**Background**

A garden-equipment brand is bringing out a robotic lawn mower for large, sloping gardens. It steers by the speed difference between two rear wheels and needs one identical drive unit for each wheel: an electric motor unit that carries the wheel and mounts on the chassis. A contract maker will build 30,000 drives a year.

**Goals**

- Rated output 5 N m at 67 rpm from 36 V, at 61 W input, for 15 minutes at 45 °C on steep slopes.
- 10 N m for 1 s to free a stuck wheel.
- 3 N m at 50 rpm without time limit at 45 °C, down to 30 V.
- At least 500 position counts per wheel turn.
- 4,000 working hours, and no louder than the blades.
- A dealer can renew the moving seals on the wheel side with hand tools.

**Constraints**

- Each wheel carries 8 kg at rest. Design loads at the wheel seat are 300 N radial and 110 N axial.
- Mass under 1 kg. Overall length under 200 mm. The visible face fits within 100 × 85 mm.
- The chassis has a round spigot of 56 mm bore on the wheel axis. Whatever sits inside must pass through it. Four M5 screws hold the unit, 37 mm to each side, 20 mm above and 32 mm below the axis.
- The wheel has a 22 mm hexagonal bore and an M16 × 1.5 thin nut, tightened to 20 N m.
- The main board supplies 30 to 42 V through a three-phase bridge, limits current and handles safety stops. It reads three 5 V position signals and a thermistor through a ten-way plug of 3 mm pitch. The free lead is at least 120 mm long.
- The wheel side sees rain, grass and hosing (IPX5). The chassis interior is dry.
- The maker is an electric drive contractor with winding, machining, moulding, presswork and assembly. Its suppliers cover castings, forgings, powder metal, extrusions, sheet metal, rubber, heat treatment, coatings, electronics and standard parts.

---

**What the 56 mm hole decides**

Rated output is 5 N m × 7 rad/s = 35 W, which is a small motor. The torque is the hard part. A brushless motor of 36 mm diameter with a 35 mm stack gives about 0.11 N m. A direct drive would need 45 times that. Torque grows with diameter squared times length, so even a 54 mm motor that just passes the spigot would need a stack of about 700 mm. I need gears.

A worm would hold the mower on a slope without power, but at this ratio it returns perhaps 50 %. Against 73 % for planetary stages, the current would rise from 1.7 to 2.5 A and the copper heat would double. So everything goes on one axis: motor, planetary gearbox, wheel bearings, hub. The bearing carrier is 48 mm across and passes the hole.

**Getting 5 N m out of 0.11**

One ring gear serves all stages: module 0.5 and 54 teeth, in a 35 mm steel tube. Two stages of nearly 8:1 would need suns of about 8 teeth, with a root of only 2.75 mm. Friction aside, at the highest peak of 12.1 N m the last sun would carry 1.5 N m, or about 370 MPa in torsion before any notch effect. Three stages of 4:1 use 18-tooth suns and planets with a 7.75 mm root. The last sun then carries 3.0 N m at 33 MPa. The ratio is 64. Sun plus ring is 72 teeth, which divides by three, so three planets space evenly.

The faces grow with the load: 6, 7 and 10 mm. At peak each output pin carries 12.1 / (3 × 0.009) = 450 N, and each sun mesh half of that. The second and third planets are hardened sintered steel. The first planets run fastest and see only 19 N a tooth, so they are acetal for quiet running. The two intermediate carriers have no bearings; their gears centre them. Each is sintered in one piece with the next sun. The output carrier takes the heavier pin fit, so it is turned from tempered 42CrMo4. The ring gear is broached from tube that is already tempered, so no later quench moves its seats.

**The motor and its heat**

The stator has six teeth with one coil each, 40 turns of 0.425 mm wire, and the rotor has four poles. I expect 0.065 N m/A. At 1.7 A that gives 0.065 × 1.7 × 64 × 0.73 = 5.2 N m, at 3.4 A 10.3 N m, and at the 4 A peak that I ask of the main board 12.1 N m. For speed, 36 V less 2.5 V for bridge and commutation and 3.9 V in the hot winding leaves 29.6 V, or about 68 rpm at the wheel. At 30 V the same sum gives 54 rpm at full torque.

Rated current is 12 A/mm², which is high. The price of a slim motor is that 5 N m is a quarter-hour rating. At 3.4 A a blocked wheel heats the copper by about 4 K/s, and at the 4 A that hot magnets call for by 5.5 K/s, so the main board may give the peak for 2 s at most. The thermistor lies between coils of two phases, so one of them warms it in any stall.

The 70 laminations are stamped and bonded, and lie bare between two die-cast A380 bells. Smaller sheets at each end centre the bells, because the air gap is only 0.4 mm. Three M2 bolts run through the winding slots, so they add nothing to the motor's diameter. Bare bolts and bells would form a shorted winding, so the bolts get polyimide sleeves and insulating washers. The rotor is a square core of free-cutting steel with four bonded magnets under a stainless sleeve. Its 420 stainless shaft steps down both ways from a collar, so nothing is pressed across another seat.

Three Hall latches 60 degrees apart read a four-pole ring on the rotor. That is 12 changes per motor turn, or 768 per wheel turn.

**Carrying the wheel, keeping the grass out**

The 300 N acts 20.75 mm outside the middle of the outer bearing. With two 6001 bearings side by side, 8 mm between centres, the outer one would carry 1,080 N. A 10 mm spacer makes that 18 mm and brings it down to 300 × 38.75 / 18 = 646 N. A dynamic rating of about 5 kN then gives over 400 million turns, and 4,000 hours at 50 rpm is 12 million. In the 11.5 mm run-out groove beside its collar, the 12 mm shaft sees 5.3 N m of bending, or 36 MPa before any notch effect. Axial load toward the motor passes through the collar, the outer bearing, the spacer and the bore's circlip. Outward load passes through the shaft's circlip to the carrier's shoulder. Shims at both circlips set the end play.

The bearing carrier is turned from 6061, with the ring seat and bearing seats cut in one chucking. The ring is knurled and pressed in, so the gearbox reaction of nearly 12 N m goes to the carrier and flange. The adapter between ring and motor carries the motor's weight and no more torque than the motor's own.

The flange has a seal groove, ribs, a socket for the carrier and four screw corners. At 30,000 a year I mould all that in PA6-GF30 with 2 mm walls. Four M4 screws hold the carrier to its 3 mm web, through metal sleeves so that the plastic cannot creep under their heads. The wheel load puts 300 × 14.75 mm = 4.4 N m on that joint, about 80 N on each screw of the loaded pair. The 110 N toward the motor adds under 30 N to each. The M5 chassis screws clamp 2 mm of plastic without sleeves, so their tightening torque must be limited and, against creep, the model still needs sleeves there.

An O-ring of 50 × 3 mm seals against the chassis spigot and one of 44 × 2.5 mm seals the carrier, both squeezed about 19 %. A lip seal runs on the shaft's 15 mm collar. In front of it the hub's skirt dips over the flange's sleeve with about 0.7 mm of gap, so a water jet meets a turn before it meets rubber.

A pressed hub would bury the seal and the M4 screws. Mine is die-cast, slides by hand onto a 10 mm hexagon and is held by one M6 screw. At 7 N m the screw clamps with about 6 kN.

**Wires and assembly**

Ten wires leave through a grommet in the rear bell: three phases, two for supply, three for Hall signals and two for the thermistor. They run about 140 mm to a latching ten-way plug rated 5 A a contact.

The stator is wound and its board soldered on. The rotor is built up with the front bell already on its shaft, then passed through the stator and closed with the rear bell. The adapter follows. Separately, the carrier takes bearings, shaft, shims, circlips, output carrier, seal and ring. The greased stages go in output end first. The motor is turned into mesh and fixed with four radial screws. Flange and hub come last. For service, the wheel, one screw and the hub come off, and the seal is in reach.

**Against the brief**

- 5 N m at 67 rpm: 5.2 N m and 68 rpm by calculation at 36 V, too close on expected values to count as met. A bench test must decide, and the coils' turns change if it fails. Fifteen minutes at 45 °C: to be tested, with little thermal margin.
- 61 W: 36 V × 1.7 A when the magnets are cool. Hot magnets may need 1.8 A, but at 67 rpm they also need less than 36 V: 35 / 0.73 = 48 W into the gearbox, 7.5 W in the copper and 4.5 W in bridge and commutation make 60 W. Iron losses come on top, roughly 0.12 kg × 18 W/kg = 2 W, and take it past 61 W, so the laminations need a steel of lower loss. To be tested.
- 10 N m for 1 s: open until the buyer agrees to 4 A; to be tested with hot magnets. With these, the model's 3.4 A would give only 5 × 3.4 / 1.8 = 9.4 N m, so I ask for a peak limit of 4 A on the main board, which gives 5 × 4 / 1.8 = 11 N m. With cool magnets it gives 12.1 N m. The last sun's teeth then see about 225 / (10 × 0.5 × 0.3) = 150 MPa in bending before any notch effect; a stall test must show that the gears bear it.
- 3 N m without limit at 45 °C: I estimate 3.5 N m; a heat run must confirm it. Speed at 30 V and the 1 A this takes is 58 rpm against 50 rpm: met.
- Position: met, 768 counts against 500.
- 4,000 hours: met for the wheel bearings. Motor bearings, gears and seals are to be tested.
- Noise and IPX5: to be tested.
- Seal service: met, with a spanner, a 4 mm key, a hook and a tube to seat the new seal.
- 300 N and 110 N: met for bearings and shaft; a notch factor of 4 makes 144 MPa in its groove, and even soft 420 steel bears about 250 MPa in fatigue. Flange stiffness and creep are to be tested. The 8 kg at rest, 78 N, is well inside this.
- Mass: met, about 850 g of 1 kg. Length: met, 178 mm, or about 190 mm over the bend of the wires, of 200 mm. Face: met, 90 × 74 mm in 100 × 85 mm.
- Spigot: met; the largest rigid feature inside it is the step under the flange's seal, at 54.9 mm in 56 mm.
- Chassis screws: met, at 37, 20 and 32 mm. Wheel: met, 22 mm hexagon and M16 × 1.5, whose neck sees 56 MPa at 20 N m, where A380 yields at 160 MPa. Supply, signals and plug: met, 30 to 42 V through the bridge and ten ways at 3 mm. Lead: met, about 140 mm against 120 mm.
- Volume: every process chosen suits 30,000 a year.

Two weaknesses remain. There is no brake, so an unpowered mower can roll on a slope. Before release, a relay on the main board that closes without power must short the three phases, after the bridge has braked the wheel: at 67 rpm the short would draw about 1.7 × 29.6 / 3.9 = 13 A. That overloads the 5 A plug and, with 13 × 0.065 × 64 = 54 N m, the gears, so resistors in the short must limit it to 4 A. Tests must show that plug and gears survive a power failure at that speed, and that the roll left on a slope, about 68 × 1.2 / 4 = 20 rpm at the 1.2 A that 5 N m drives through the resistors and more with hot magnets, is safe. The main board is the buyer's, so relay and resistors need their word; the model lacks both. The motor is open, so it depends on the chassis staying dry; the IPX5 test must show that my seals keep it so.

design.py (build123d, millimetres) builds the pieces and their assembly, and ends with product, the parts list, where each made piece names the folder of its shop programs. Its other words: bodies: what moves as one, the first standing still; joins: how the copies of a body hold; joints: a tree, each at 0 in the pose drawn; flexible: thin and springy; couples: gears, screws, belts and cables; cables: drawn only; order: each copy with the way it comes from, and how far; show: about six seconds of the product at work; stands: false if it is held, hung or bolted down; mounted: what a wall, door or bench holds; planet: wheels on a carrier; part_of: the larger machine; yearly: how many are made in a year; spec: the ratings, loads, sizes and flows of such a product; drives: what moves each axis; tools: tool points with their payload; tolerances: datums, sizes and fits that matter, by piece. Part 1 of 2:

FILE: design.py
"""Rear wheel drive of a robotic lawn mower: 36 V brushless motor, 64:1 planetary gearbox, bearing carrier and flange.

Every piece is built along its own z with its x upward. Names that end in _Y are stations along the unit, from the motor's rear face.
Angles about the unit run from the top toward +x.
"""

import math

from build123d import *


# Stator
MOTOR_D = 36
STACK_Y, LAMINATION_T, LAMINATIONS = 12, 0.5, 70
STACK_L = LAMINATIONS * LAMINATION_T
STATOR_TURN = 28  # the groove's angle; the motor's other angles count from it
RIB_ANGLES, RIB_W, RIB_H = (-55, 55, 180), 6.2, 0.3  # uneven, so that the bells fit one way
GROOVE_R, GROOVE_DEPTH = 0.7, 0.4
DENT_ANGLE, DENT_R, DENTS = 6, 0.5, 31  # one in every second sheet; the row ends short of the front bell
END_LAMINATIONS, REGISTER_D = 2, 34  # the smaller sheets at each end centre the bells
TEETH, FIRST_TOOTH, TOOTH_W = 6, 30, 4.5
BORE_D, SHOE_R, YOKE_R, SLOT_BACK_R, SLOT_MOUTH, SLOT_FILLET = 18.8, 10.1, 14.85, 15.6, 2.2, 0.25
LINER_T = 0.25  # polyester film lines each slot from end to end
CHEEK_T, LIP_PLAY, LIP_L, PLATE_T, PLATE_D, CHEEK_H = 0.8, 0.05, 2.5, 0.8, 32.7, 3.6  # insulator
INNER_CHEEK_W, OUTER_CHEEK_W, CHEEK_R, LIP_W, LIP_FROM, TAB_W, TAB_R = 8.4, 11, 15.55, 2.6, 2.75, 5, 17.8
HOOK_ANGLE, HOOK_R, HOOK_W, SHUT_OFF = 10, 16.2, 2, 3  # on the back of each outer cheek
LINK_HEIGHTS = (1.25, 1.8, 2.35)  # of the wires from coil to coil, over the stack
COIL_T, MAGNET_WIRE_D = 2.7, 0.425  # 40 turns a coil, in six layers
NTC_D, NTC_L, NTC_Y, NTC_WIRE_D, NTC_PAD_R = 2.4, 10, 13, 0.6, 14.2  # the winding's thermistor
TERMINAL_R, TERMINAL_D, TERMINAL_L, COLLAR_D, COLLAR_T, BARB_D, BARB_L = 14.65, 0.8, 8, 1.4, 0.5, 0.86, 0.7
TERMINAL_GRIP = 0.03
LEAST_DRAFT, DRAFT = 0.5, 1

# Bells
BELL_LIP, BELL_WALL, BELL_DRAFT, BELL_EDGE = 0.9, 1.5, 0.75, 0.9
REAR_BELL_L = STACK_Y + BELL_LIP
FRONT_BELL_Y, ADAPTER_Y = STACK_Y + STACK_L - BELL_LIP, 54.5
FRONT_BELL_L = ADAPTER_Y - FRONT_BELL_Y
NOTCH_W, REAR_NOTCH, FRONT_NOTCH = 6.5, 2.4, 1.9
BOSS_D, BOSS_H = 13.6, 4
REAR_FLOOR, BOSS_FLOOR, BOSS_SEAT, BELL_HUB_D, RELIEF_D = 1.6, 1.1, 1.4, 14, 8.6
FRONT_WALL, PILOT_D, PILOT_H = 3.5, 16, 2.8
BOLTS, BOLT_R, BOLT_L, BOLT_SINK, BOLT_BOSS_D, BOLT_BOSS_H = 3, 14.1, 50, 1.5, 4.4, 7.8  # through the winding slots
BOLT_THREAD, BOLT_PITCH, BOLT_CLEAR, BOLT_HEAD_D, BOLT_KEY = 2, 0.4, 2.7, 3.8, 1.5  # M2, ISO 4762
# Sleeves and washers insulate the bolts from all but the rear bell; bare, they and the bells would be a shorted winding.
BOLT_SLEEVE, BOLT_WASHER = (2.3, 2.1, 44.5), (4.5, 2.2, 0.5)  # outside, bore, length
SMALL_THREAD, SMALL_PITCH, SMALL_CLEAR, SMALL_HEAD_D, SMALL_KEY, SMALL_POCKET = 2.5, 0.45, 2.9, 4.5, 2, 5  # M2.5, ISO 4762

# Hall board and wire exit
BOARD_Y, BOARD_T, BOARD_D, BOARD_HOLE, BOARD_CUT_D, LEAD_HOLE = 4.2, 1, 32.2, 8.4, 5.6, 0.9
HALL_R, HALL_ANGLES = 7.3, (90, 150, 210)  # 120 electrical degrees apart
EXIT_ANGLE, EXIT_R, EXIT_PITCH, WIRE_D = 300, 10.6, 2.2, 1.4
WINDOW = (5.6, 12.2, 2.5)  # radial, across, corner
GROMMET_T, GROMMET_NECK, GROMMET_R, GROMMET_SPAN = 1.4, 3, 16.6, 76
BEAD, BEAD_L, BEAD_RAMP, WIRE_GRIP = 0.8, 1.8, 25, 0.1  # the grommet squeezes each wire, and its bead takes a pull off the board

# Rotor, all of it
MOTOR_BEARING = (5, 11, 5, 6.9)  # 685: bore, outside, width, inner ring
WAVE_D, WAVE_BORE, WAVE_T, WAVE_H = 10.8, 8.8, 0.15, 0.8
PRELOAD_SHIM_T = 0.3  # chosen from 0 to 0.6 for each stack, to give the wave washer its height
REAR_BEARING_Y, FRONT_BEARING_Y = BOSS_SEAT - BOSS_H + PRELOAD_SHIM_T + WAVE_H, 51.2
BELL_HUB_Y = REAR_BEARING_Y + MOTOR_BEARING[2]
ROTOR_SHAFT_D, ROTOR_SEAT_D, ROTOR_COLLAR_D, ROTOR_COLLAR_L, NECK_D = 5, 6.5, 8, 1, 4.9
PINION_SEAT_D, PINION_FLAT, PINION_SEAT_L, PINION_RELIEF_R, PINION_PLAY = 4, 1.5, 6.8, 0.3, 0.02  # a bonded slip fit spares the thin sintered rim; the flat carries the torque
POLES, CORE_W, CORE_CORNER = 4, 12, 0.5
SEAT_PLAY, CORE_LAND, CORE_PRESS = 0.03, 10, 0.015  # the core slides along its seat and is tight only on the land at the collar: 4 kN to press, 13 N m to slip
MAGNET_W, SLEEVE_D, SLEEVE_T, BOND = 11, 18, 0.3, 0.05
SENSOR_Y, SENSOR_D, SENSOR_BORE, SENSOR_T = 7.6, 17, 12, 2.5
HOLDER_D, BALANCE_Y, BALANCE_T = 14, STACK_Y + STACK_L + ROTOR_COLLAR_L, 2.2
SEAT_FIT, JOURNAL_FIT = 0.01, 0.005  # the front motor bearing's seat is that much tight, the rear one's loose; journals are k5

# Gears, all of them
MODULE, PRESSURE_ANGLE, THINNING = 0.5, 20, 0.04  # each tooth is thinned by half of the backlash
SUN_TEETH, PLANET_TEETH, PLANETS = 18, 18, 3
RING_TEETH = SUN_TEETH + 2 * PLANET_TEETH
ORBIT_R = MODULE * (SUN_TEETH + PLANET_TEETH) / 2
STAGE_RATIO = 1 + RING_TEETH / SUN_TEETH
RING_TIP_D = MODULE * (RING_TEETH - 1.6)  # short tips pass the planets' roots
FACES, DISCS = (6, 7, 10), (4, 5, 7.5)  # planets and carriers, from the motor on
DISC_D, OUTPUT_DISC_D, END_PLAY = 25.6, 27, 0.2  # play on each side of a planet
PIN_D, PIN_OVER, PIN_LEAD, PIN_LENGTHS = 4, 0.008, 0.63, (10, 12, 16)  # ISO 8734, drawn at the middle of m6
PIN_SEATS = (4, 4, 3.99)  # 200 MPa in the rims of the two sintered carriers, 550 MPa in the output carrier of tempered steel
PIN_DEPTH, PIN_DRILL = PIN_LENGTHS[2] - FACES[2], 3.5  # the output carrier's pins stop where the reaming ends; thrust washers shut the others in
PLANET_BORE, ACETAL_BORE = 4.05, 4.2
GATE_R, GATE_POCKET_D, GATE_POCKET = 3.1, 1.2, 0.5
THRUST_D, THRUST_BORE, THRUST_T = 25.8, 11.4, 0.3
HEX_AF, HEX_CORNERS, HEX_PILOT, HEX_PRESS = 10, 11.3, 9.8, 0.015  # on both ends of the output shaft; tight in the planet carrier
PINION_FACE, PINION_GAP = 7, 0.8

# Adapter and ring
RING_D, RING_Y, RING_L = 35, 57.5, 50
SPIGOT_D, SPIGOT_L, ADAPTER_BORE, SLIDE, FLOOR_GAP = 31, 9, 11, 0.06, 0.1
ADAPTER_L = RING_Y + SPIGOT_L - ADAPTER_Y
RING_SCREWS, RING_SCREW_Y, RING_SCREW_L, SUNK_HEAD_D, RING_SCREW_SINK = 4, 61.5, 6, 4.7, 0.1
RING_TAP_DEPTH, RING_DRILL_DEPTH = 5, 6.4
MOUNT_SCREWS, MOUNT_ANGLE, MOUNT_R, MOUNT_L, MOUNT_SINK, HEAD_POCKET = 2, 45, 10.5, 10, 5.2, 1.3  # adapter to motor
STAGE_Y = [RING_Y + SPIGOT_L + sum(THRUST_T + 2 * END_PLAY + f + d for f, d in zip(FACES[:k], DISCS)) for k in range(3)]
PLANET_Y = [y + THRUST_T + END_PLAY for y in STAGE_Y]
DISC_Y = [y + face + END_PLAY for y, face in zip(PLANET_Y, FACES)]
TEETH_END_Y, RING_RECESS_D = DISC_Y[2] - 0.5, 29  # the output carrier turns in a recess behind the ring's teeth
PINION_Y = DISC_Y[0] - PINION_GAP - PINION_FACE
ROTOR_SHAFT_L = PINION_Y + PINION_SEAT_L - REAR_BEARING_Y

# Bearing carrier and output
CARRIER_D, CARRIER_Y, CARRIER_EDGE = 48, 102, 0.5
CARRIER_L, CARRIER_NOSE_D, CARRIER_NOSE_L = 37, 28, 5.3
RING_PRESS, RING_SEAT_L = 0.09, RING_Y + RING_L - CARRIER_Y
WHEEL_BEARING = (12, 28, 8, 17.1)  # 6001: bore, outside, width, inner ring; its seat is J7, a push fit
WHEEL_SEAT_BAND = (-0.009, 0.012)  # J7
INNER_BEARING_Y, SPACER_L, SPACER_D, SPACER_BORE, SHOULDER_D = 111, 10, 27.8, 24, 20
OUTER_BEARING_Y = INNER_BEARING_Y + WHEEL_BEARING[2] + SPACER_L
SHOULDER_Y = OUTER_BEARING_Y + WHEEL_BEARING[2]
# Two DIN 988 shims set the shaft's end play: each is chosen to fill the gap at its circlip within 0.05, the bore's first.
SHIM_D, SHIM_T = 18, 0.5  # on the shaft, beside the inner rings
BORE_SHIM_D, BORE_SHIM_BORE, BORE_SHIM_T = 27.9, 20, 0.2  # 20 x 28 d12, in the bore, beside the outer rings
SEAL_Y, SEAL_D, SEAL_W = 139, 24, 5
TRACK_D, TRACK_END_Y, TRACK_RAMP, TRACK_NOSE_D = 15, 146, 1.6, 13.6  # the shaft's collar, on which the seal runs; no bearing passes it
BORE_CLIP_T, BORE_GROOVE_D, BORE_GROOVE_W = 1.2, 29.4, 1.3  # DIN 472 for 28
SHAFT_CLIP_T, SHAFT_GROOVE_D, SHAFT_GROOVE_W = 1, 11.5, 1.1  # DIN 471 for 12
O_RING, O_RING_Y, O_GROOVE_D, O_GROOVE_W = (44, 2.5), 123, 44.6, 3.15  # squeezed 19 %
SHAFT_D, SHAFT_Y = WHEEL_BEARING[0], DISC_Y[2]
SHAFT_CLIP_Y, BORE_CLIP_Y = INNER_BEARING_Y - SHIM_T - SHAFT_CLIP_T, INNER_BEARING_Y - BORE_SHIM_T - BORE_CLIP_T
SHAFT_GROOVES = (INNER_BEARING_Y - SHIM_T - SHAFT_GROOVE_W - SHAFT_Y, SHOULDER_Y - SHAFT_GROOVE_W - SHAFT_Y)  # for the circlip, and the run-out at the collar
FLANGE_SCREWS, FLANGE_SCREW_ANGLE, FLANGE_SCREW_R, FLANGE_SCREW_L = 4, 45, 19.25, 12
BIG_THREAD, BIG_PITCH, BIG_CLEAR, BIG_TAP_DEPTH, BIG_DRILL_DEPTH = 4, 0.7, 4.5, 9.5, 11.5  # M4
FLANGE_HEAD, HUB_HEAD = (7.6, 2.2, 2.5), (10.5, 3.3, 4)  # ISO 7380 M4 and M6: across, high, key
WASHER_D, WASHER_BORE, WASHER_T = 9, 4.3, 0.8  # ISO 7089
LIMITER_D, LIMITER_GRIP = 6.5, 0.08  # knurled sleeves carry the screws' force through the flange
LEAD_IN = 0.3

# Wheel hub, all of it
HUB_Y, HUB_DISC_T, HUB_BOSS_D = 147, 2.5, 18
HUB_SEAT_L, HUB_PLAY, HUB_END_GAP, CHIP_ROOM = 9, 0.03, 0.5, 1  # a push fit on the shaft's hexagon: 67 MPa on its flats at 10 N m
HUB_HEX_AF, HUB_HEX_END, HUB_L = 22, 11, 22
SKIRT_D, SKIRT_T, SKIRT_L, SKIRT_KNEE, HUB_FACE_D = 57.2, 1.6, 9, 3.2, 47
WHEEL_THREAD, WHEEL_PITCH, THREAD_RELIEF_D, THREAD_RELIEF_W = 16, 1.5, 14, 2.5  # M16 x 1.5 for the wheel's washer and thin nut, ISO 4035, at 20 N m
HUB_THREAD, HUB_PITCH, HUB_CLEAR, HUB_SCREW_L, HUB_TAP_DEPTH, HUB_DRILL_DEPTH = 6, 1, 6.6, 25, 11, 14  # M6 at 7 N m clamps the hub on the collar with 6 kN
HUB_WASHER = (12, 6.4, 1.6)  # ISO 7089; the wheel's nut passes over it
WHEEL_Y = HUB_Y + (HUB_DISC_T + HUB_HEX_END) / 2
SHAFT_L = TRACK_END_Y + HUB_SEAT_L - SHAFT_Y

# Flange; its heights count from the rim
FLANGE_Y, FLANGE_W, FLANGE_ABOVE, FLANGE_BELOW, TOP_CORNER, BOTTOM_CORNER = 115.5, 90, 28, 41, 8, 6
TRAY_H, WALL, FLANGE_EDGE = 15.5, 2, 0.6
BARREL_R, BARREL_END_R, BARREL_H, ARCH_SET_BACK, ARCH_W = 33, 32.2, 24.5, 1, 31
PAD_SIDE, PAD_TOP, PAD_BOTTOM, PAD_DROP, PAD_T, PAD_CORNER = 30, 14, -24.5, 2, 2, 4
FIXING_D, FIXING_SIDE, FIXING_TOP, FIXING_BOTTOM = 6.5, 37, 20, -32  # for M5
POCKET_R, POCKET_FLOOR = 4.3, 10
COLLAR_R, COLLAR_TOP, LIP_R, LIP_TOP, LIP_T, SEAL_STEP = 25.6, 3.5, 30, 8, 1.4, 12
SEAL_STEP_R, SEAL_FLOOR = 27.4, 14  # the chassis ring lies on a step, so that the spigot's lead-in passes it
SOCKET_ENTRY_D, SOCKET_RAMP = 50.1, 2.1  # the carrier's O-ring, 49.6 across, meets a ramp of 18 degrees
SOCKET_PLAY, WEB_T, WEB_HOLE, CHANNEL_R = 0.35, 3, 28.6, 30
FLANGE_RIBS, FLANGE_RIB_T, FLANGE_RIB_TOP = 12, 1.3, 21
WEB_Y = CARRIER_Y + CARRIER_L
CHASSIS_RING = (50, 3)  # the chassis' spigot, of 56 bore, goes between it and the lip and squeezes it 19 %

# Harness; its places count from the middle of the motor's rear face
PLUG_AT, PLUG_WAY, PLUG_UP = Vector(-27, 64.5, 31.5), Vector(0.46, 0.86, 0.21), Vector(-0.66, 0.17, 0.73)
PLUG_PITCH, PLUG_WAYS, PLUG_W, PLUG_H, PLUG_BODY_L, PLUG_L, TOWER_W, CRIMP_DEPTH = 3, 5, 15.85, 6.6, 8, 14, 2.3, 3  # Micro-Fit 3.0
TIE_AT, TIE_WAY, BUNDLE_D = Vector(-47, 44.5, 25), Vector(0.52, 0.82, 0.24), 5.5
# signal: colour, (row, place) in the grommet, course, (up, across) in the tie, (row, place) in the plug
WIRES = {
    "U": ("#e8e8e0", (-1, 2), [(-3.5, -9, 10.5), (-10.5, -14.5, 5), (-29.5, -6.5, -1), (-48, 6, 5.5), (-55.5, 18, 16.5), (-52.5, 31.5, 23)], (-0.2, 2), (-1, 2)),
    "V": ("#202020", (1, 2), [(-5, -9, 10), (-14, -14.5, -4), (-29, -6.5, -3.5), (-48.5, 6.5, 4.5), (-55.5, 19.5, 15.5), (-53, 31.5, 21)], (-1.55, 1.25), (-1, 1)),
    "W": ("#8a6238", (1, 1), [(-6.5, -8.5, 10.5), (-15.5, -13.5, 1), (-33.5, -5.5, -6.5), (-48, 7.5, 2.5), (-54.5, 20.5, 13.5), (-54.5, 32, 19)], (-2, -0.2), (-1, -1)),
    "NTC1": ("#dc9aa2", (1, 0), [(-8, -8, 10), (-13, -11.5, 7), (-26.5, -7.5, 5), (-50.5, 5, 4), (-59.5, 19, 13), (-58.5, 33, 18)], (1.55, -1.25), (1, -2)),
    "+5V": ("#c8463c", (1, -2), [(-11, -7, 6.5), (-16.5, -11, 3), (-28.5, -7, 2), (-52.5, 6, 0.5), (-60, 20, 11.5), (-58.5, 33, 16.5)], (0.2, -2), (1, -1)),
    "NTC2": ("#7462a8", (1, -1), [(-9.5, -8, 6.5), (-17.5, -9, -5.5), (-27, -2, -4.5), (-44, 6.5, 8.5), (-57, 16, 17), (-55, 32, 22.5)], (0.4, 0.55), (1, 0)),
    "H1": ("#d8c81e", (-1, 1), [(-4.5, -10, 6), (-14.5, -12.5, -6), (-27.5, -6, 0.5), (-46, 4.5, 9.5), (-57, 16.5, 15.5), (-55.5, 32, 21)], (-0.4, -0.55), (-1, 0)),
    "GND": ("#2f7cba", (-1, 0), [(-5, -9.5, 4.5), (-14, -11.5, -9), (-27, -4.5, -1), (-44.5, 3.5, 11.5), (-62.5, 17, 12), (-57.5, 32.5, 20)], (-1.25, -1.55), (-1, -2)),
    "H2": ("#4c9c48", (-1, -1), [(-8, -8.5, 4), (-18, -10.5, -10), (-29, -3.5, -4.5), (-44, 5, 10.5), (-56.5, 15.5, 18), (-53.5, 31.5, 24)], (1.25, 1.55), (1, 2)),
    "H3": ("#8c949c", (-1, -2), [(-10, -8, 3), (-17.5, -9, -9.5), (-30, -2, -7), (-46.5, 6, 6.5), (-59, 15, 16.5), (-56, 32.5, 22.5)], (2, 0.2), (1, 1)),
}

UP = (Align.CENTER, Align.CENTER, Align.MIN)
UNIT = Plane((0, 0, FLANGE_BELOW), x_dir=(0, 0, 1), z_dir=(0, 1, 0))


def slope(angle):
    return math.tan(math.radians(angle))


def polar(r, angle):
    return r * math.cos(math.radians(angle)), r * math.sin(math.radians(angle))


def angles(count, first=0):
    return [first + 360 * k / count for k in range(count)]


def at(y, turn=0, r=0, spin=0):
    """A place at station y, r off the axis at that angle."""
    return UNIT.location * Rot(0, 0, turn) * Pos(r, 0, y) * Rot(0, 0, spin)


def exit_hole(row, place):
    """A wire's hole in board and grommet."""
    return Vector(EXIT_R + row * EXIT_PITCH / 2, place * EXIT_PITCH).rotate(Axis.Z, EXIT_ANGLE)


def ntc_hole(side):
    """The board's hole for one of the thermistor's leads."""
    return Vector(NTC_PAD_R, side * EXIT_PITCH / 2).rotate(Axis.Z, EXIT_ANGLE)


def half_section(*corners):
    """Half of a round piece's section, through corners (radius, z)."""
    with BuildSketch(Plane.XZ) as section:
        with BuildLine():
            Polyline(*corners, close=True)
        make_face()
    return section.sketch


def gear_outline(teeth, tip_d, root_d, thinning):
    """Involute teeth, the first on +x. Below the base circle the root is one round."""
    base = MODULE * teeth / 2 * math.cos(math.radians(PRESSURE_ANGLE))
    foot, tip, root = max(base, root_d / 2), tip_d / 2, root_d / 2
    involute = lambda a: math.tan(a) - a
    half = lambda r: math.degrees((math.pi * MODULE / 2 - thinning) / (MODULE * teeth) + involute(math.radians(PRESSURE_ANGLE)) - involute(math.acos(base / r)))
    radii = [foot + (tip - foot) * (k / 5) ** 1.5 for k in range(6)]
    with BuildSketch() as outline:
        with BuildLine():
            for a in angles(teeth):
                Spline(*[polar(r, a - half(r)) for r in radii])
                ThreePointArc(polar(tip, a - half(tip)), polar(tip, a), polar(tip, a + half(tip)))
                Spline(*[polar(r, a + half(r)) for r in reversed(radii)])
                ThreePointArc(polar(foot, a + half(foot)), polar(root, a + 180 / teeth), polar(foot, a + 360 / teeth - half(foot)))
        make_face()
    return outline.sketch


def spur_outline(teeth):
    return gear_outline(teeth, MODULE * (teeth + 2), MODULE * (teeth - 2.5), THINNING)


def ring_outline():
    """The room inside the ring gear, with one of the ring's teeth on +x."""
    return gear_outline(RING_TEETH, MODULE * (RING_TEETH + 2.8), RING_TIP_D, -THINNING).rotate(Axis.Z, 180 / RING_TEETH)


# ---------------------------------------------------------------- stator


def winding_slots():
    with BuildSketch() as slots:
        RegularPolygon(YOKE_R, TEETH, major_radius=False)
        RegularPolygon(SLOT_BACK_R, TEETH, major_radius=False, rotation=FIRST_TOOTH, mode=Mode.INTERSECT)
        RegularPolygon(SHOE_R, TEETH, major_radius=False, mode=Mode.SUBTRACT)
        with PolarLocations(YOKE_R, TEETH, FIRST_TOOTH):
            Rectangle(YOKE_R, TOOTH_W, mode=Mode.SUBTRACT)
        with PolarLocations(SHOE_R, TEETH):
            Rectangle(SHOE_R / 2, SLOT_MOUTH)
        fillet([v for v in slots.vertices() if Vector(v).length > YOKE_R], SLOT_FILLET)
    return slots.sketch


def lamination(diameter, grooved=False, dented=False):
    with BuildPart() as sheet:
        with BuildSketch():
            with Locations(*[Rot(0, 0, a) for a in RIB_ANGLES]):
                Rectangle(MOTOR_D, RIB_W, align=(Align.MIN, Align.CENTER))
            Circle(MOTOR_D / 2 + RIB_H, mode=Mode.INTERSECT)
            Circle(diameter / 2)
            Circle(BORE_D / 2, mode=Mode.SUBTRACT)
            add(winding_slots(), mode=Mode.SUBTRACT)
            if grooved:
                with Locations((MOTOR_D / 2 + GROOVE_R - GROOVE_DEPTH, 0)):
                    Circle(GROOVE_R, mode=Mode.SUBTRACT)
            if dented:
                with Locations(polar(MOTOR_D / 2 + DENT_R - GROOVE_DEPTH, DENT_ANGLE)):
                    Circle(DENT_R, mode=Mode.SUBTRACT)
        extrude(amount=LAMINATION_T)
    return sheet.part


def make_stator_lamination():
    return lamination(MOTOR_D, grooved=True)


def make_dented_lamination():
    return lamination(MOTOR_D, grooved=True, dented=True)


def make_end_lamination():
    return lamination(REGISTER_D - SLIDE)


COIL_IN, COIL_OUT = SHOE_R + LINER_T, YOKE_R - LINER_T - LIP_PLAY - CHEEK_T
BARREL_W = TOOTH_W + 2 * LINER_T
TERMINAL_Y = STACK_Y - PLATE_T - TERMINAL_L
NTC_R = (BARREL_W / 2 + COIL_T + NTC_D / 2) / math.sin(math.radians(FIRST_TOOTH))


def liner_corners():
    """The middle of the film in a slot on +x: along shoe, tooth and yoke to the slot's back, and out the same way."""
    half, cos, sin = LINER_T / 2, *polar(1, FIRST_TOOTH)
    shoe, yoke, flank = SHOE_R + half, YOKE_R - half, TOOTH_W / 2 + half
    tip, back = (SHOE_R * sin - SLOT_MOUTH / 2) / cos, (SLOT_BACK_R - half - yoke * cos) / sin
    side = [Vector(x, y).rotate(Axis.Z, -FIRST_TOOTH) for x, y in ((shoe, tip), (shoe, flank), (yoke, flank), (yoke, back))]
    return [*side, *[Vector(p.X, -p.Y) for p in reversed(side)]]


def make_slot_liner():
    with BuildPart() as liner:
        with BuildSketch():
            with BuildLine():
                FilletPolyline(*liner_corners(), radius=1.5 * LINER_T)
            trace(line_width=LINER_T)
        extrude(amount=STACK_L, dir=(0, 0, 1))
    return liner.part


def hook_windows():
    """Under each hook, for the steel that forms it."""
    with BuildPart() as windows:
        with BuildSketch():
            with PolarLocations(CHEEK_R - CHEEK_T / 4, TEETH, FIRST_TOOTH + HOOK_ANGLE):
                Rectangle(2 * HOOK_W, HOOK_W + CHEEK_T / 2, align=(Align.MIN, Align.CENTER))
        extrude(amount=CHEEK_H - CHEEK_T, taper=SHUT_OFF)
    return windows.part


def make_insulator():
    """Lies on an end of the stack and shuts the liners in. Its cheeks hold the coil ends, and the links between the coils run behind the outer ones, under hooks."""
    with BuildSketch() as opening:
        RegularPolygon(COIL_OUT, TEETH, major_radius=False)
        Circle(SLOT_BACK_R - LINER_T, mode=Mode.INTERSECT)
    with BuildPart() as insulator:
        with BuildSketch():
            with Locations(*[Rot(0, 0, a) for a in RIB_ANGLES]):
                Rectangle(TAB_R, TAB_W, align=(Align.MIN, Align.CENTER))
            Circle(TAB_R, mode=Mode.INTERSECT)
            Circle(PLATE_D / 2)
            add(opening.sketch, mode=Mode.SUBTRACT)
            with PolarLocations(BOLT_R, BOLTS):
                Circle(BOLT_CLEAR / 2, mode=Mode.SUBTRACT)
            with PolarLocations((COIL_IN + COIL_OUT) / 2, TEETH, FIRST_TOOTH):
                Rectangle(COIL_OUT - COIL_IN + CHEEK_T, BARREL_W)
        extrude(amount=PLATE_T)
        with BuildSketch():
            with PolarLocations(COIL_OUT, TEETH, FIRST_TOOTH):
                Rectangle(CHEEK_H, OUTER_CHEEK_W, align=(Align.MIN, Align.CENTER))
            Circle(CHEEK_R, mode=Mode.INTERSECT)
            with PolarLocations(COIL_IN - CHEEK_T / 2, TEETH, FIRST_TOOTH):
                Rectangle(CHEEK_T, INNER_CHEEK_W)
        extrude(amount=CHEEK_H, taper=LEAST_DRAFT)
        add(hook_windows(), mode=Mode.SUBTRACT)
        with BuildSketch(Plane.XY.offset(CHEEK_H - CHEEK_T)):
            with PolarLocations(HOOK_R, TEETH, FIRST_TOOTH + HOOK_ANGLE):
                Rectangle(HOOK_R - CHEEK_R + CHEEK_T, HOOK_W, align=(Align.MAX, Align.CENTER))
        extrude(amount=CHEEK_T)
        with BuildSketch():  # lips centre it in the slots, inside the liners
            with PolarLocations(COIL_OUT + CHEEK_T / 2, TEETH, FIRST_TOOTH):
                with GridLocations(0, 2 * LIP_FROM + LIP_W, 1, 2):
                    Rectangle(CHEEK_T, LIP_W)
        extrude(amount=-LIP_L, taper=LEAST_DRAFT)
        chamfer(insulator.edges().group_by(Axis.Z)[0], CHEEK_T / 4)
        with Locations((0, 0, PLATE_T)):
            with PolarLocations(TERMINAL_R, TEETH, FIRST_TOOTH):
                Cylinder((TERMINAL_D - TERMINAL_GRIP) / 2, CHEEK_H, align=UP, mode=Mode.SUBTRACT)
    return insulator.part


def make_coil():
    """Round a tooth that lies along +x, with the stack from z = 0."""
    # Its turns are drawn as one block
    with BuildPart() as coil:
        with BuildSketch(Plane.YZ.offset(COIL_IN)):
            with Locations((0, STACK_L / 2)):
                RectangleRounded(BARREL_W + 2 * COIL_T, STACK_L + 2 * (PLATE_T + COIL_T), COIL_T)
                Rectangle(BARREL_W, STACK_L + 2 * PLATE_T, mode=Mode.SUBTRACT)
        extrude(amount=COIL_OUT - COIL_IN)
        fillet([e for f in coil.faces().filter_by(Axis.X) for e in f.edges()], COIL_T / 6)
    return coil.part


def make_terminal():
    with BuildPart() as pin:
        Cylinder(TERMINAL_D / 2, TERMINAL_L, align=UP)
        chamfer(pin.edges().filter_by(GeomType.CIRCLE), TERMINAL_D / 5)
        with Locations((0, 0, BOARD_Y + BOARD_T - TERMINAL_Y)):
            Cylinder(COLLAR_D / 2, COLLAR_T, align=UP)
        with Locations(*[(0, 0, TERMINAL_L - k * BARB_L) for k in (2, 3)]):
            Cone(BARB_D / 2, TERMINAL_D / 2 - TERMINAL_GRIP, BARB_L, align=UP)
    return pin.part


def make_thermistor():
    """Its leads leave at z = 0."""
    with BuildPart() as bead:
        Cylinder(NTC_D / 2, NTC_L, align=UP)
        fillet(bead.edges().filter_by(GeomType.CIRCLE), NTC_D / 4)
    return bead.part


def make_hall_board():
    with BuildPart() as board:
        with BuildSketch():
            Circle(BOARD_D / 2)
            Circle(BOARD_HOLE / 2, mode=Mode.SUBTRACT)
            with PolarLocations(BOLT_R + BOARD_CUT_D / 2, BOLTS):
                SlotCenterToCenter(BOARD_CUT_D, BOARD_CUT_D, mode=Mode.SUBTRACT)
            with PolarLocations(TERMINAL_R, TEETH, FIRST_TOOTH):
                Circle(LEAD_HOLE / 2, mode=Mode.SUBTRACT)
            with Locations(*[exit_hole(*wire[1]) for wire in WIRES.values()], ntc_hole(-1), ntc_hole(1)):
                Circle(LEAD_HOLE / 2, mode=Mode.SUBTRACT)
        extrude(amount=BOARD_T)
    return board.part


# ---------------------------------------------------------------- bells

BELL_BORE_R = MOTOR_D / 2 - BELL_WALL


def bell_notches(z):
    """They take the stack's ribs and the insulator's tabs."""
    with BuildSketch(Plane.XY.offset(z)) as notches:
        with Locations(*[Rot(0, 0, a) * Pos(BELL_BORE_R, 0) for a in RIB_ANGLES]):
            Rectangle(4 * BELL_WALL, NOTCH_W)
    return notches.sketch


def rear_bell_body():
    """The outside of the rear bell."""
    with BuildPart() as body:
        Cone(MOTOR_D / 2 - REAR_BELL_L * slope(BELL_DRAFT), MOTOR_D / 2, REAR_BELL_L, align=UP)
        fillet(body.edges().filter_by(GeomType.CIRCLE).sort_by(Axis.Z)[0], BELL_EDGE)
        with Locations((0, 0, -BOSS_H)):
            Cone(BOSS_D / 2 - BOSS_H * slope(DRAFT), BOSS_D / 2, BOSS_H, align=UP)
        fillet(body.edges().filter_by(GeomType.CIRCLE).sort_by(Axis.Z)[0], BELL_EDGE / 2)
    return body.part


def make_rear_bell():
    seat, depth = (MOTOR_BEARING[1] + SEAT_FIT) / 2, REAR_BELL_L - REAR_FLOOR
    with BuildPart() as room:
        with Locations((0, 0, REAR_FLOOR)):
            Cone(BELL_BORE_R - depth * slope(DRAFT), BELL_BORE_R, depth, align=UP)
        fillet(room.edges().filter_by(GeomType.CIRCLE).sort_by(Axis.Z)[0], BELL_EDGE)
        with BuildSketch(Plane.XY.offset(BOLT_BOSS_H)):
            with PolarLocations(BOLT_R + BOLT_BOSS_D / 2, BOLTS):
                SlotCenterToCenter(BOLT_BOSS_D, BOLT_BOSS_D)
        extrude(amount=-BOLT_BOSS_H, taper=-DRAFT, mode=Mode.SUBTRACT)
        Cone(BELL_HUB_D / 2 + BELL_HUB_Y * slope(2 * DRAFT), BELL_HUB_D / 2, BELL_HUB_Y, align=UP, mode=Mode.SUBTRACT)
    with BuildPart() as bell:
        add(rear_bell_body())
        add(room.part, mode=Mode.SUBTRACT)
        revolve(half_section((0, BOSS_FLOOR - BOSS_H), (RELIEF_D / 2 - LEAD_IN, BOSS_FLOOR - BOSS_H), (RELIEF_D / 2, BOSS_SEAT - BOSS_H), (seat, BOSS_SEAT - BOSS_H),
                             (seat, BELL_HUB_Y - LEAD_IN), (seat + LEAD_IN, BELL_HUB_Y), (0, BELL_HUB_Y)), Axis.Z, mode=Mode.SUBTRACT)
        with Locations((0, 0, STACK_Y)):
            Cylinder(REGISTER_D / 2, BELL_LIP, align=UP, mode=Mode.SUBTRACT)
        extrude(bell_notches(REAR_BELL_L - REAR_NOTCH), REAR_NOTCH, mode=Mode.SUBTRACT)
        with BuildSketch():
            with PolarLocations(EXIT_R, 1, EXIT_ANGLE):
                RectangleRounded(*WINDOW)
        extrude(amount=REAR_FLOOR, mode=Mode.SUBTRACT)
        with PolarLocations(BOLT_R, BOLTS):
            Cylinder(BOLT_THREAD / 2, BOLT_BOSS_H, align=UP, mode=Mode.SUBTRACT)
    return bell.part


def front_bell_body():
    """The outside of the front bell, its mouth on z = 0."""
    with BuildPart() as body:
        Cone(MOTOR_D / 2, MOTOR_D / 2 - FRONT_BELL_L * slope(BELL_DRAFT), FRONT_BELL_L, align=UP)
        fillet(body.edges().filter_by(GeomType.CIRCLE).sort_by(Axis.Z)[-1], BELL_EDGE)
        Cylinder((PILOT_D - SLIDE) / 2, FRONT_BELL_L + PILOT_H, align=UP)
        chamfer(body.edges().filter_by(GeomType.CIRCLE).sort_by(Axis.Z)[-1], LEAD_IN)
    return body.part


def make_front_bell():
    seat, depth = (MOTOR_BEARING[1] - SEAT_FIT) / 2, FRONT_BELL_L - FRONT_WALL
    shoulder, top = FRONT_BEARING_Y + MOTOR_BEARING[2] - FRONT_BELL_Y, FRONT_BELL_L + PILOT_H
    with BuildPart() as room:
        Cone(BELL_BORE_R, BELL_BORE_R - depth * slope(DRAFT), depth, align=UP)
        fillet(room.edges().filter_by(GeomType.CIRCLE).sort_by(Axis.Z)[-1], BELL_EDGE / 2)
    with BuildPart() as bell:
        add(front_bell_body())
        add(room.part, mode=Mode.SUBTRACT)
        Cylinder(REGISTER_D / 2, BELL_LIP, align=UP, mode=Mode.SUBTRACT)
        revolve(half_section((0, depth), (seat + LEAD_IN, depth), (seat, depth + LEAD_IN), (seat, shoulder), (RELIEF_D / 2, shoulder), (RELIEF_D / 2, top), (0, top)), Axis.Z, mode=Mode.SUBTRACT)
        extrude(bell_notches(0), FRONT_NOTCH, mode=Mode.SUBTRACT)
        with Locations((0, 0, FRONT_BELL_L)):
            with PolarLocations(BOLT_R, BOLTS):
                CounterBoreHole(BOLT_CLEAR / 2, SMALL_POCKET / 2, BOLT_SINK, FRONT_WALL)
            with PolarLocations(MOUNT_R, MOUNT_SCREWS, MOUNT_ANGLE - STATOR_TURN):
                Hole(SMALL_THREAD / 2, FRONT_WALL)
    return bell.part


def make_grommet():
    """Its flange lies under z = 0, on the rear bell."""
    with BuildPart() as grommet:
        with BuildSketch() as flange:
            Polygon((0, 0), polar(2 * GROMMET_R, EXIT_ANGLE - GROMMET_SPAN / 2), polar(2 * GROMMET_R, EXIT_ANGLE + GROMMET_SPAN / 2), align=None)
            Circle(GROMMET_R, mode=Mode.INTERSECT)
            Circle(BOSS_D / 2 + LEAD_IN / 2, mode=Mode.SUBTRACT)
            fillet(flange.vertices(), GROMMET_T / 2)
        extrude(amount=-GROMMET_T)
        with BuildSketch(Plane.XY.offset(-GROMMET_NECK)):
            with PolarLocations(EXIT_R, 1, EXIT_ANGLE):
                RectangleRounded(*WINDOW)
        extrude(amount=GROMMET_NECK + REAR_FLOOR)
        with BuildSketch(Plane.XY.offset(REAR_FLOOR)):
            with PolarLocations(EXIT_R, 1, EXIT_ANGLE):
                RectangleRounded(WINDOW[0] + 2 * BEAD, WINDOW[1] + 2 * BEAD, WINDOW[2] + BEAD)
        extrude(amount=BEAD_L, taper=BEAD_RAMP)
        with Locations((0, 0, REAR_FLOOR)):  # clear of the bell's hub
            Cylinder(BELL_HUB_D / 2 + LEAD_IN / 2, BEAD_L, align=UP, mode=Mode.SUBTRACT)
        with Locations(*[exit_hole(*wire[1]) for wire in WIRES.values()]):
            Hole((WIRE_D - WIRE_GRIP) / 2)
    return grommet.part


# ---------------------------------------------------------------- rotor


ROTOR_STEPS = [y - REAR_BEARING_Y for y in (BELL_HUB_Y, STACK_Y + STACK_L - CORE_LAND, STACK_Y + STACK_L, BALANCE_Y, FRONT_BEARING_Y, FRONT_BEARING_Y + MOTOR_BEARING[2], PINION_Y)]


def make_rotor_shaft():
    """It steps down both ways from its collar, so that nothing is pressed across another piece's seat."""
    journal, seat, land = (ROTOR_SHAFT_D + JOURNAL_FIT) / 2, (ROTOR_SEAT_D - SEAT_PLAY) / 2, (ROTOR_SEAT_D + CORE_PRESS) / 2
    collar, neck, tip, edge = ROTOR_COLLAR_D / 2, NECK_D / 2, (PINION_SEAT_D - PINION_PLAY) / 2, LEAD_IN / 2
    rear, tight, core_end, ring, front, free, pinion = ROTOR_STEPS
    with BuildPart() as shaft:
        revolve(half_section((0, 0), (journal - LEAD_IN, 0), (journal, LEAD_IN), (journal, rear), (seat - edge, rear), (seat, rear + edge), (seat, tight - LEAD_IN), (land, tight),
                             (land, core_end), (collar, core_end), (collar, ring), (seat, ring), (seat, front - edge), (seat - edge, front), (journal, front), (journal, free),
                             (neck, free + LEAD_IN), (neck, pinion), (tip, pinion), (tip, ROTOR_SHAFT_L - LEAD_IN), (tip - LEAD_IN, ROTOR_SHAFT_L), (0, ROTOR_SHAFT_L)), Axis.Z)
        with Locations((PINION_FLAT - PINION_PLAY / 2, 0, pinion)):
            Box(neck, NECK_D, PINION_SEAT_L, align=(Align.MIN, Align.CENTER, Align.MIN), mode=Mode.SUBTRACT)
    return shaft.part


def rotor_bore(length):
    """The bore of a piece on the rotor's seat, with a lead-in at each end."""
    r = ROTOR_SEAT_D / 2
    return half_section((0, 0), (r + LEAD_IN, 0), (r, LEAD_IN), (r, length - LEAD_IN), (r + LEAD_IN, length), (0, length))


def make_rotor_core():
    """Solid, from drawn square bar, since it carries a steady flux."""
    with BuildPart() as core:
        with BuildSketch():
            RectangleRounded(CORE_W, CORE_W, CORE_CORNER)
        extrude(amount=STACK_L)
        revolve(rotor_bore(STACK_L), Axis.Z, mode=Mode.SUBTRACT)
    return core.part


def make_rotor_magnet():
    with BuildPart() as magnet:
        with BuildSketch():
            Circle(SLEEVE_D / 2 - SLEEVE_T - BOND)
            with Locations((CORE_W / 2 + BOND, 0)):
                Rectangle(CORE_W, MAGNET_W, align=(Align.MIN, Align.CENTER), mode=Mode.INTERSECT)
        extrude(amount=STACK_L)
    return magnet.part


def flat_ring(outside, bore, thickness):
    with BuildPart() as ring:
        with BuildSketch():
            Circle(outside / 2)
            Circle(bore / 2, mode=Mode.SUBTRACT)
        extrude(amount=thickness)
    return ring.part


def make_rotor_sleeve():
    return flat_ring(SLEEVE_D, SLEEVE_D - 2 * SLEEVE_T, STACK_L)


def make_sensor_magnet():
    return flat_ring(SENSOR_D, SENSOR_BORE, SENSOR_T)


def make_magnet_holder():
    """Carries the sensor ring, against the core's rear end."""
    seat, end = SENSOR_BORE / 2 - BOND, STACK_Y - SENSOR_Y
    with BuildPart() as holder:
        revolve(half_section((0, 0), (seat - LEAD_IN, 0), (seat, LEAD_IN), (seat, SENSOR_T), (HOLDER_D / 2, SENSOR_T), (HOLDER_D / 2, end), (0, end)), Axis.Z)
        revolve(rotor_bore(end), Axis.Z, mode=Mode.SUBTRACT)
    return holder.part


def make_balance_ring():
    """Gives metal to take off in balancing."""
    with BuildPart() as ring:
        Cylinder(HOLDER_D / 2, BALANCE_T, align=UP)
        revolve(rotor_bore(BALANCE_T), Axis.Z, mode=Mode.SUBTRACT)
    return ring.part


# ---------------------------------------------------------------- gearbox


def pinion_bore():
    """A round with a flat; its two corners are relieved."""
    with BuildSketch() as bore:
        Circle(PINION_SEAT_D / 2)
        with Locations((PINION_FLAT, 0)):
            Rectangle(PINION_SEAT_D, PINION_SEAT_D, align=(Align.MIN, Align.CENTER), mode=Mode.SUBTRACT)
        with Locations(*[Vector(v) * (1 - PINION_RELIEF_R / PINION_SEAT_D) for v in bore.vertices()]):
            Circle(PINION_RELIEF_R)
    return bore.sketch


def pinion_mouths():
    outer, inner = PINION_SEAT_D / 2 + LEAD_IN, PINION_FLAT - LEAD_IN
    return half_section((0, 0), (outer, 0), (inner, outer - inner), (inner, PINION_FACE - outer + inner), (outer, PINION_FACE), (0, PINION_FACE))


def make_pinion():
    with BuildPart() as pinion:
        extrude(spur_outline(SUN_TEETH), PINION_FACE)
        extrude(pinion_bore(), PINION_FACE, mode=Mode.SUBTRACT)
        revolve(pinion_mouths(), Axis.Z, mode=Mode.SUBTRACT)
    return pinion.part


def planet(face, bore):
    with BuildPart() as gear:
        extrude(spur_outline(PLANET_TEETH), face)
        Hole(bore / 2)
        chamfer([e for e in gear.edges().filter_by(GeomType.CIRCLE) if e.is_closed], LEAD_IN)
    return gear.part


def make_first_planet():
    """Moulded; the mark of its gate lies in a pocket, below the face that runs."""
    with BuildPart() as gear:
        add(planet(FACES[0], ACETAL_BORE))
        with Locations((GATE_R, 0, FACES[0])):
            Hole(GATE_POCKET_D / 2, GATE_POCKET)
    return gear.part


def make_second_planet():
    return planet(FACES[1], PLANET_BORE)


def make_third_planet():
    return planet(FACES[2], PLANET_BORE)


def sun_length(stage):
    """The sun on a stage's carrier reaches through the next stage's planets."""
    return THRUST_T + FACES[stage + 1]


def sun_carrier(stage):
    with BuildPart() as carrier:
        Cylinder(DISC_D / 2, DISCS[stage], align=UP)
        with PolarLocations(ORBIT_R, PLANETS):
            Hole(PIN_SEATS[stage] / 2)
            Cone(PIN_SEATS[stage] / 2 + LEAD_IN, 0, PIN_SEATS[stage] / 2 + LEAD_IN, align=UP, mode=Mode.SUBTRACT)
        extrude(Plane.XY.offset(DISCS[stage]) * spur_outline(SUN_TEETH), sun_length(stage))
    return carrier.part


def make_first_carrier():
    return sun_carrier(0)


def make_second_carrier():
    return sun_carrier(1)


def hexagon(across):
    with BuildSketch() as outline:
        RegularPolygon(across / 2, 6, major_radius=False, rotation=30)
    return outline.sketch


def make_output_carrier():
    r, mouth, seat, thick = OUTPUT_DISC_D / 2, HEX_AF / 2 + LEAD_IN, PIN_SEATS[2] / 2, DISCS[2]
    with BuildPart() as carrier:
        revolve(half_section((HEX_PILOT / 2, 0), (r - LEAD_IN, 0), (r, LEAD_IN), (r, thick - LEAD_IN), (r - LEAD_IN, thick), (mouth, thick), (HEX_PILOT / 2, thick - mouth + HEX_PILOT / 2)), Axis.Z)
        extrude(hexagon(HEX_AF), thick, mode=Mode.SUBTRACT)
        with PolarLocations(ORBIT_R, PLANETS):
            Hole(PIN_DRILL / 2)
            Cylinder(seat, PIN_DEPTH, align=UP, mode=Mode.SUBTRACT)
            Cone(seat + LEAD_IN, 0, seat + LEAD_IN, align=UP, mode=Mode.SUBTRACT)
    return carrier.part


def make_thrust_washer():
    return flat_ring(THRUST_D, THRUST_BORE, THRUST_T)


def make_adapter():
    r, spigot, band, pilot = RING_D / 2, (SPIGOT_D - SLIDE) / 2, RING_Y - ADAPTER_Y, PILOT_H + 2 * FLOOR_GAP
    with BuildPart() as adapter:
        revolve(half_section((PILOT_D / 2 + LEAD_IN, 0), (r - LEAD_IN, 0), (r, LEAD_IN), (r, band), (spigot, band), (spigot, ADAPTER_L - 2 * LEAD_IN), (spigot - 2 * LEAD_IN, ADAPTER_L),
                             (ADAPTER_BORE / 2, ADAPTER_L), (ADAPTER_BORE / 2, pilot), (PILOT_D / 2, pilot), (PILOT_D / 2, LEAD_IN)), Axis.Z)
        with Locations((0, 0, ADAPTER_L)):
            with PolarLocations(MOUNT_R, MOUNT_SCREWS, MOUNT_ANGLE):
                CounterBoreHole(SMALL_CLEAR / 2, SMALL_POCKET / 2, MOUNT_SINK)
        with PolarLocations(BOLT_R, BOLTS, STATOR_TURN):  # room round the heads of the through-bolts, which must not touch
            Cylinder(SMALL_POCKET / 2, HEAD_POCKET, align=UP, mode=Mode.SUBTRACT)
        with Locations(*[Rot(0, 0, a) * Pos(spigot, 0, RING_SCREW_Y - ADAPTER_Y) * Rot(0, 90, 0) for a in angles(RING_SCREWS)]):
            Hole(SMALL_THREAD / 2, RING_TAP_DEPTH)
            Hole((SMALL_THREAD - SMALL_PITCH) / 2, RING_DRILL_DEPTH)
    return adapter.part


def make_ring_gear():
    # Its far end is knurled where it is pressed into the bearing carrier; the knurl is drawn plain
    r, seat, tips, recess = RING_D / 2, SPIGOT_D / 2, RING_TIP_D / 2 - LEAD_IN, RING_RECESS_D / 2
    floor, end = SPIGOT_L + FLOOR_GAP, TEETH_END_Y - RING_Y
    with BuildPart() as ring:
        revolve(half_section((seat + LEAD_IN, 0), (r, 0), (r, RING_L - 2 * LEAD_IN), (r - 2 * LEAD_IN, RING_L), (recess, RING_L), (recess, end), (tips, end),
                             (tips, floor + 2 * LEAD_IN), (tips + 2 * LEAD_IN, floor), (seat, floor), (seat, LEAD_IN)), Axis.Z)
        extrude(ring_outline(), RING_L, mode=Mode.SUBTRACT)
        with Locations(*[Rot(0, 0, a) * Pos(r, 0, RING_SCREW_Y - RING_Y) * Rot(0, 90, 0) for a in angles(RING_SCREWS)]):
            CounterSinkHole(SMALL_CLEAR / 2, SUNK_HEAD_D / 2 + RING_SCREW_SINK, RING_D / 10, 90)
    return ring.part


# ---------------------------------------------------------------- output


def make_bearing_carrier():
    r, nose, end = CARRIER_D / 2, CARRIER_NOSE_D / 2, CARRIER_L + CARRIER_NOSE_L
    ring, seat, seal = (RING_D - RING_PRESS) / 2, WHEEL_BEARING[1] / 2, SEAL_D / 2
    shoulder, seal_floor = SHOULDER_Y - CARRIER_Y, SEAL_Y - CARRIER_Y
    with BuildPart() as carrier:
        revolve(half_section((ring + LEAD_IN, 0), (r - CARRIER_EDGE, 0), (r, CARRIER_EDGE), (r, CARRIER_L - 2 * CARRIER_EDGE), (r - CARRIER_EDGE, CARRIER_L), (nose, CARRIER_L),
                             (nose, end - CARRIER_EDGE), (nose - CARRIER_EDGE, end), (seal + LEAD_IN, end), (seal, end - 3 * LEAD_IN), (seal, seal_floor), (SHOULDER_D / 2, seal_floor),
                             (SHOULDER_D / 2, shoulder), (seat, shoulder), (seat, RING_SEAT_L + LEAD_IN), (seat + LEAD_IN, RING_SEAT_L), (ring, RING_SEAT_L), (ring, LEAD_IN)), Axis.Z)
        with Locations((0, 0, BORE_CLIP_Y - CARRIER_Y)):
            Cylinder(BORE_GROOVE_D / 2, BORE_GROOVE_W, align=UP, mode=Mode.SUBTRACT)
        with Locations((0, 0, O_RING_Y - O_GROOVE_W / 2 - CARRIER_Y)):
            add(flat_ring(CARRIER_D + 1, O_GROOVE_D, O_GROOVE_W), mode=Mode.SUBTRACT)
        with Locations((0, 0, CARRIER_L)):
            with PolarLocations(FLANGE_SCREW_R, FLANGE_SCREWS, FLANGE_SCREW_ANGLE):
                Hole(BIG_THREAD / 2, BIG_TAP_DEPTH)
                Hole((BIG_THREAD - BIG_PITCH) / 2, BIG_DRILL_DEPTH)
    return carrier.part


def make_bearing_spacer():
    with BuildPart() as spacer:
        add(flat_ring(SPACER_D, SPACER_BORE, SPACER_L))
        chamfer([e for e in spacer.edges().filter_by(GeomType.CIRCLE) if e.radius > SPACER_BORE / 2 + 1], LEAD_IN)
    return spacer.part


def make_output_shaft():
    """It goes in from the wheel's side, as far as its collar; a hexagon on each end carries the torque."""
    r, track, corners, tip = (SHAFT_D + JOURNAL_FIT) / 2, TRACK_D / 2, HEX_CORNERS / 2, HEX_AF / 2 - LEAD_IN
    collar, hub = SHOULDER_Y - SHAFT_Y, TRACK_END_Y - SHAFT_Y
    with BuildPart() as shaft:
        revolve(half_section((0, 0), (tip, 0), (corners, corners - tip), (corners, DISCS[2]), (r, DISCS[2] + r - corners), (r, collar), (track, collar), (track, hub - TRACK_RAMP),
                             (TRACK_NOSE_D / 2, hub), (corners, hub), (corners, SHAFT_L - corners + tip), (tip, SHAFT_L), (0, SHAFT_L)), Axis.Z)
        for start, length, across in ((0, DISCS[2], HEX_AF + HEX_PRESS), (hub, HUB_SEAT_L, HEX_AF - HUB_PLAY)):
            with BuildSketch(Plane.XY.offset(start)):
                Circle(SHAFT_D)
                add(hexagon(across), mode=Mode.SUBTRACT)
            extrude(amount=length, mode=Mode.SUBTRACT)
        with Locations(*[(0, 0, z) for z in SHAFT_GROOVES]):
            add(flat_ring(SHAFT_D + 1, SHAFT_GROOVE_D, SHAFT_GROOVE_W), mode=Mode.SUBTRACT)
        with Locations((0, 0, SHAFT_L)):
            CounterSinkHole(HUB_THREAD / 2, HUB_CLEAR / 2, HUB_TAP_DEPTH, 90)
            Hole((HUB_THREAD - HUB_PITCH) / 2, HUB_DRILL_DEPTH)
    return shaft.part

def hub_body():
    """The outside of the wheel hub: a skirt that dips into the flange, the wheel's seat and its hexagon."""
    rim = SKIRT_D / 2
    with BuildPart() as body:
        with BuildSketch(Plane.XZ) as cup:
            Polygon((0, -SKIRT_L), (rim, -SKIRT_L), (rim - (SKIRT_L - SKIRT_KNEE) * slope(2 * DRAFT), -SKIRT_KNEE), (HUB_FACE_D / 2, HUB_DISC_T), (0, HUB_DISC_T), align=None)
            fillet([v for v in cup.vertices() if v.X > 0 and v.Y > -SKIRT_L], SKIRT_T)
        revolve(axis=Axis.Z)
        with BuildSketch(Plane.XY.offset(HUB_DISC_T)) as drive:
            add(hexagon(HUB_HEX_AF))
            fillet(drive.vertices(), SKIRT_T)
        extrude(amount=HUB_HEX_END - HUB_DISC_T, taper=DRAFT)
        fillet(body.faces().filter_by(Axis.Z).sort_by(Axis.Z)[1].inner_wires()[0].edges(), SKIRT_T / 2)
    return body.part


HUB_SEAT_Z = TRACK_END_Y - HUB_Y
HUB_FLOOR_Z = HUB_SEAT_Z + HUB_SEAT_L + HUB_END_GAP + CHIP_ROOM


def make_wheel_hub():
    """It is pushed on by hand and held by one screw, so that it comes off again for the flange's screws and the seal."""
    pilot, mouth, thread, relief = HEX_PILOT / 2, HEX_AF / 2 + LEAD_IN, WHEEL_THREAD / 2, THREAD_RELIEF_D / 2
    inside, run_out = SKIRT_D / 2 - SKIRT_T, HUB_HEX_END + THREAD_RELIEF_W
    with BuildPart() as hub:
        add(hub_body())
        with BuildSketch(Plane.XZ) as room:
            Polygon((0, -SKIRT_L), (inside, -SKIRT_L), (inside - (SKIRT_L - SKIRT_KNEE) * slope(2 * DRAFT), -SKIRT_KNEE - SKIRT_T / 2), (HUB_FACE_D / 2 - LEAD_IN, 0), (0, 0), align=None)
            fillet([v for v in room.vertices() if v.X > 0 and v.Y > -SKIRT_L], SKIRT_T)
        revolve(axis=Axis.Z, mode=Mode.SUBTRACT)
        revolve(half_section((0, HUB_HEX_END), (relief, HUB_HEX_END), (relief, run_out), (thread, run_out), (thread, HUB_L - 1), (thread - 1, HUB_L), (0, HUB_L)), Axis.Z)
        revolve(half_section((0, HUB_SEAT_Z), (HUB_BOSS_D / 2, HUB_SEAT_Z), (HUB_BOSS_D / 2 - HUB_SEAT_Z, 0), (0, 0)), Axis.Z)
        revolve(half_section((0, HUB_SEAT_Z), (mouth, HUB_SEAT_Z), (pilot, HUB_SEAT_Z + mouth - pilot), (pilot, HUB_FLOOR_Z),
                             (HUB_CLEAR / 2 + (HUB_L - HUB_FLOOR_Z) * slope(2 * DRAFT), HUB_FLOOR_Z), (HUB_CLEAR / 2, HUB_L), (0, HUB_L)), Axis.Z, mode=Mode.SUBTRACT)
        with BuildSketch(Plane.XY.offset(HUB_SEAT_Z)):
            add(hexagon(HEX_AF))
        extrude(amount=HUB_SEAT_L + HUB_END_GAP, mode=Mode.SUBTRACT)
    return hub.part


# ---------------------------------------------------------------- flange

FLANGE_H, FLANGE_MID = FLANGE_ABOVE + FLANGE_BELOW, (FLANGE_ABOVE - FLANGE_BELOW) / 2
WEB_Z = WEB_Y - FLANGE_Y
FIXINGS = [(x, side * FIXING_SIDE) for x in (FIXING_TOP, FIXING_BOTTOM) for side in (-1, 1)]
POCKETS = [(0, side * FLANGE_W / 2) for side in (-1, 1)]


def tray_outline(inset):
    with BuildSketch() as outline:
        with Locations((FLANGE_MID, 0)):
            Rectangle(FLANGE_H - 2 * inset, FLANGE_W - 2 * inset)
        fillet(outline.vertices().group_by(Axis.X)[-1], TOP_CORNER - inset)
        fillet(outline.vertices().group_by(Axis.X)[0], BOTTOM_CORNER - inset)
    return outline.sketch


def corner_pads(z, grow):
    """The four corners under the chassis screws, which clamp them on the chassis' posts."""
    size = FLANGE_W / 3
    with BuildSketch(Plane.XY.offset(z)) as pads:
        with Locations(*[(x, side * (PAD_SIDE + size / 2)) for x in (PAD_TOP + size / 2, PAD_BOTTOM - size / 2) for side in (-1, 1)]):
            RectangleRounded(size + 2 * grow, size + 2 * grow, PAD_CORNER + grow)
    return pads.sketch


def arch_recess():
    """The arch over the barrel stands back from the rim."""
    with BuildPart() as recess:
        with BuildSketch(Plane.YZ.offset(FLANGE_ABOVE - 2 * WALL)):
            Polygon((-ARCH_W / 2 - ARCH_SET_BACK, 0), (ARCH_W / 2 + ARCH_SET_BACK, 0), (ARCH_W / 2, ARCH_SET_BACK), (-ARCH_W / 2, ARCH_SET_BACK), align=None)
        extrude(amount=2 * BARREL_R)
    return recess.part


def flange_body():
    """The flange as seen from the wheel: tray, barrel, the sleeve round the carrier and the ribs between them."""
    floor, pad, sleeve, top = SEAL_FLOOR + WALL, TRAY_H - PAD_DROP, CARRIER_D / 2 + WALL + LEAD_IN, WEB_Z + WEB_T
    with BuildPart() as channel:
        revolve(half_section((sleeve, floor), (CHANNEL_R, floor), (CHANNEL_R + (top - floor) * slope(DRAFT), top), (sleeve - (top - floor) * slope(DRAFT), top)), Axis.Z)
        with BuildSketch(Plane.XY.offset(floor)):
            with PolarLocations((sleeve + CHANNEL_R) / 2, FLANGE_RIBS, 180 / FLANGE_RIBS):
                Rectangle(2 * (CHANNEL_R - sleeve), FLANGE_RIB_T)
        extrude(amount=FLANGE_RIB_TOP - floor, taper=DRAFT, mode=Mode.SUBTRACT)
    with BuildPart() as body:
        extrude(tray_outline(0), TRAY_H, taper=DRAFT)
        extrude(corner_pads(pad, 0), PAD_DROP, taper=-5 * DRAFT, mode=Mode.SUBTRACT)
        pad_edges = body.edges().filter_by_position(Axis.Z, pad - 0.1, pad + 0.1)
        inner = tray_outline(WALL / 2)
        fillet([e for e in pad_edges if not inner.is_inside(e @ 0.5 - (0, 0, pad))], FLANGE_EDGE)
        with Locations(*[(*p, POCKET_FLOOR) for p in POCKETS]):
            Cone(POCKET_R, POCKET_R + TRAY_H * slope(2 * DRAFT), TRAY_H, align=UP, mode=Mode.SUBTRACT)
        with BuildSketch(Plane.XZ) as barrel:
            Polygon((0, 0), (BARREL_R, 0), (BARREL_R - TRAY_H * slope(DRAFT), TRAY_H), (BARREL_END_R, BARREL_H), (0, BARREL_H), align=None)
            fillet(barrel.vertices().group_by(Axis.Y)[-1].sort_by(Axis.X)[-1], FLANGE_EDGE)
        revolve(axis=Axis.Z)
        Cylinder(sleeve + LEAD_IN, top, align=UP)
        add(channel.part, mode=Mode.SUBTRACT)
    return body.part
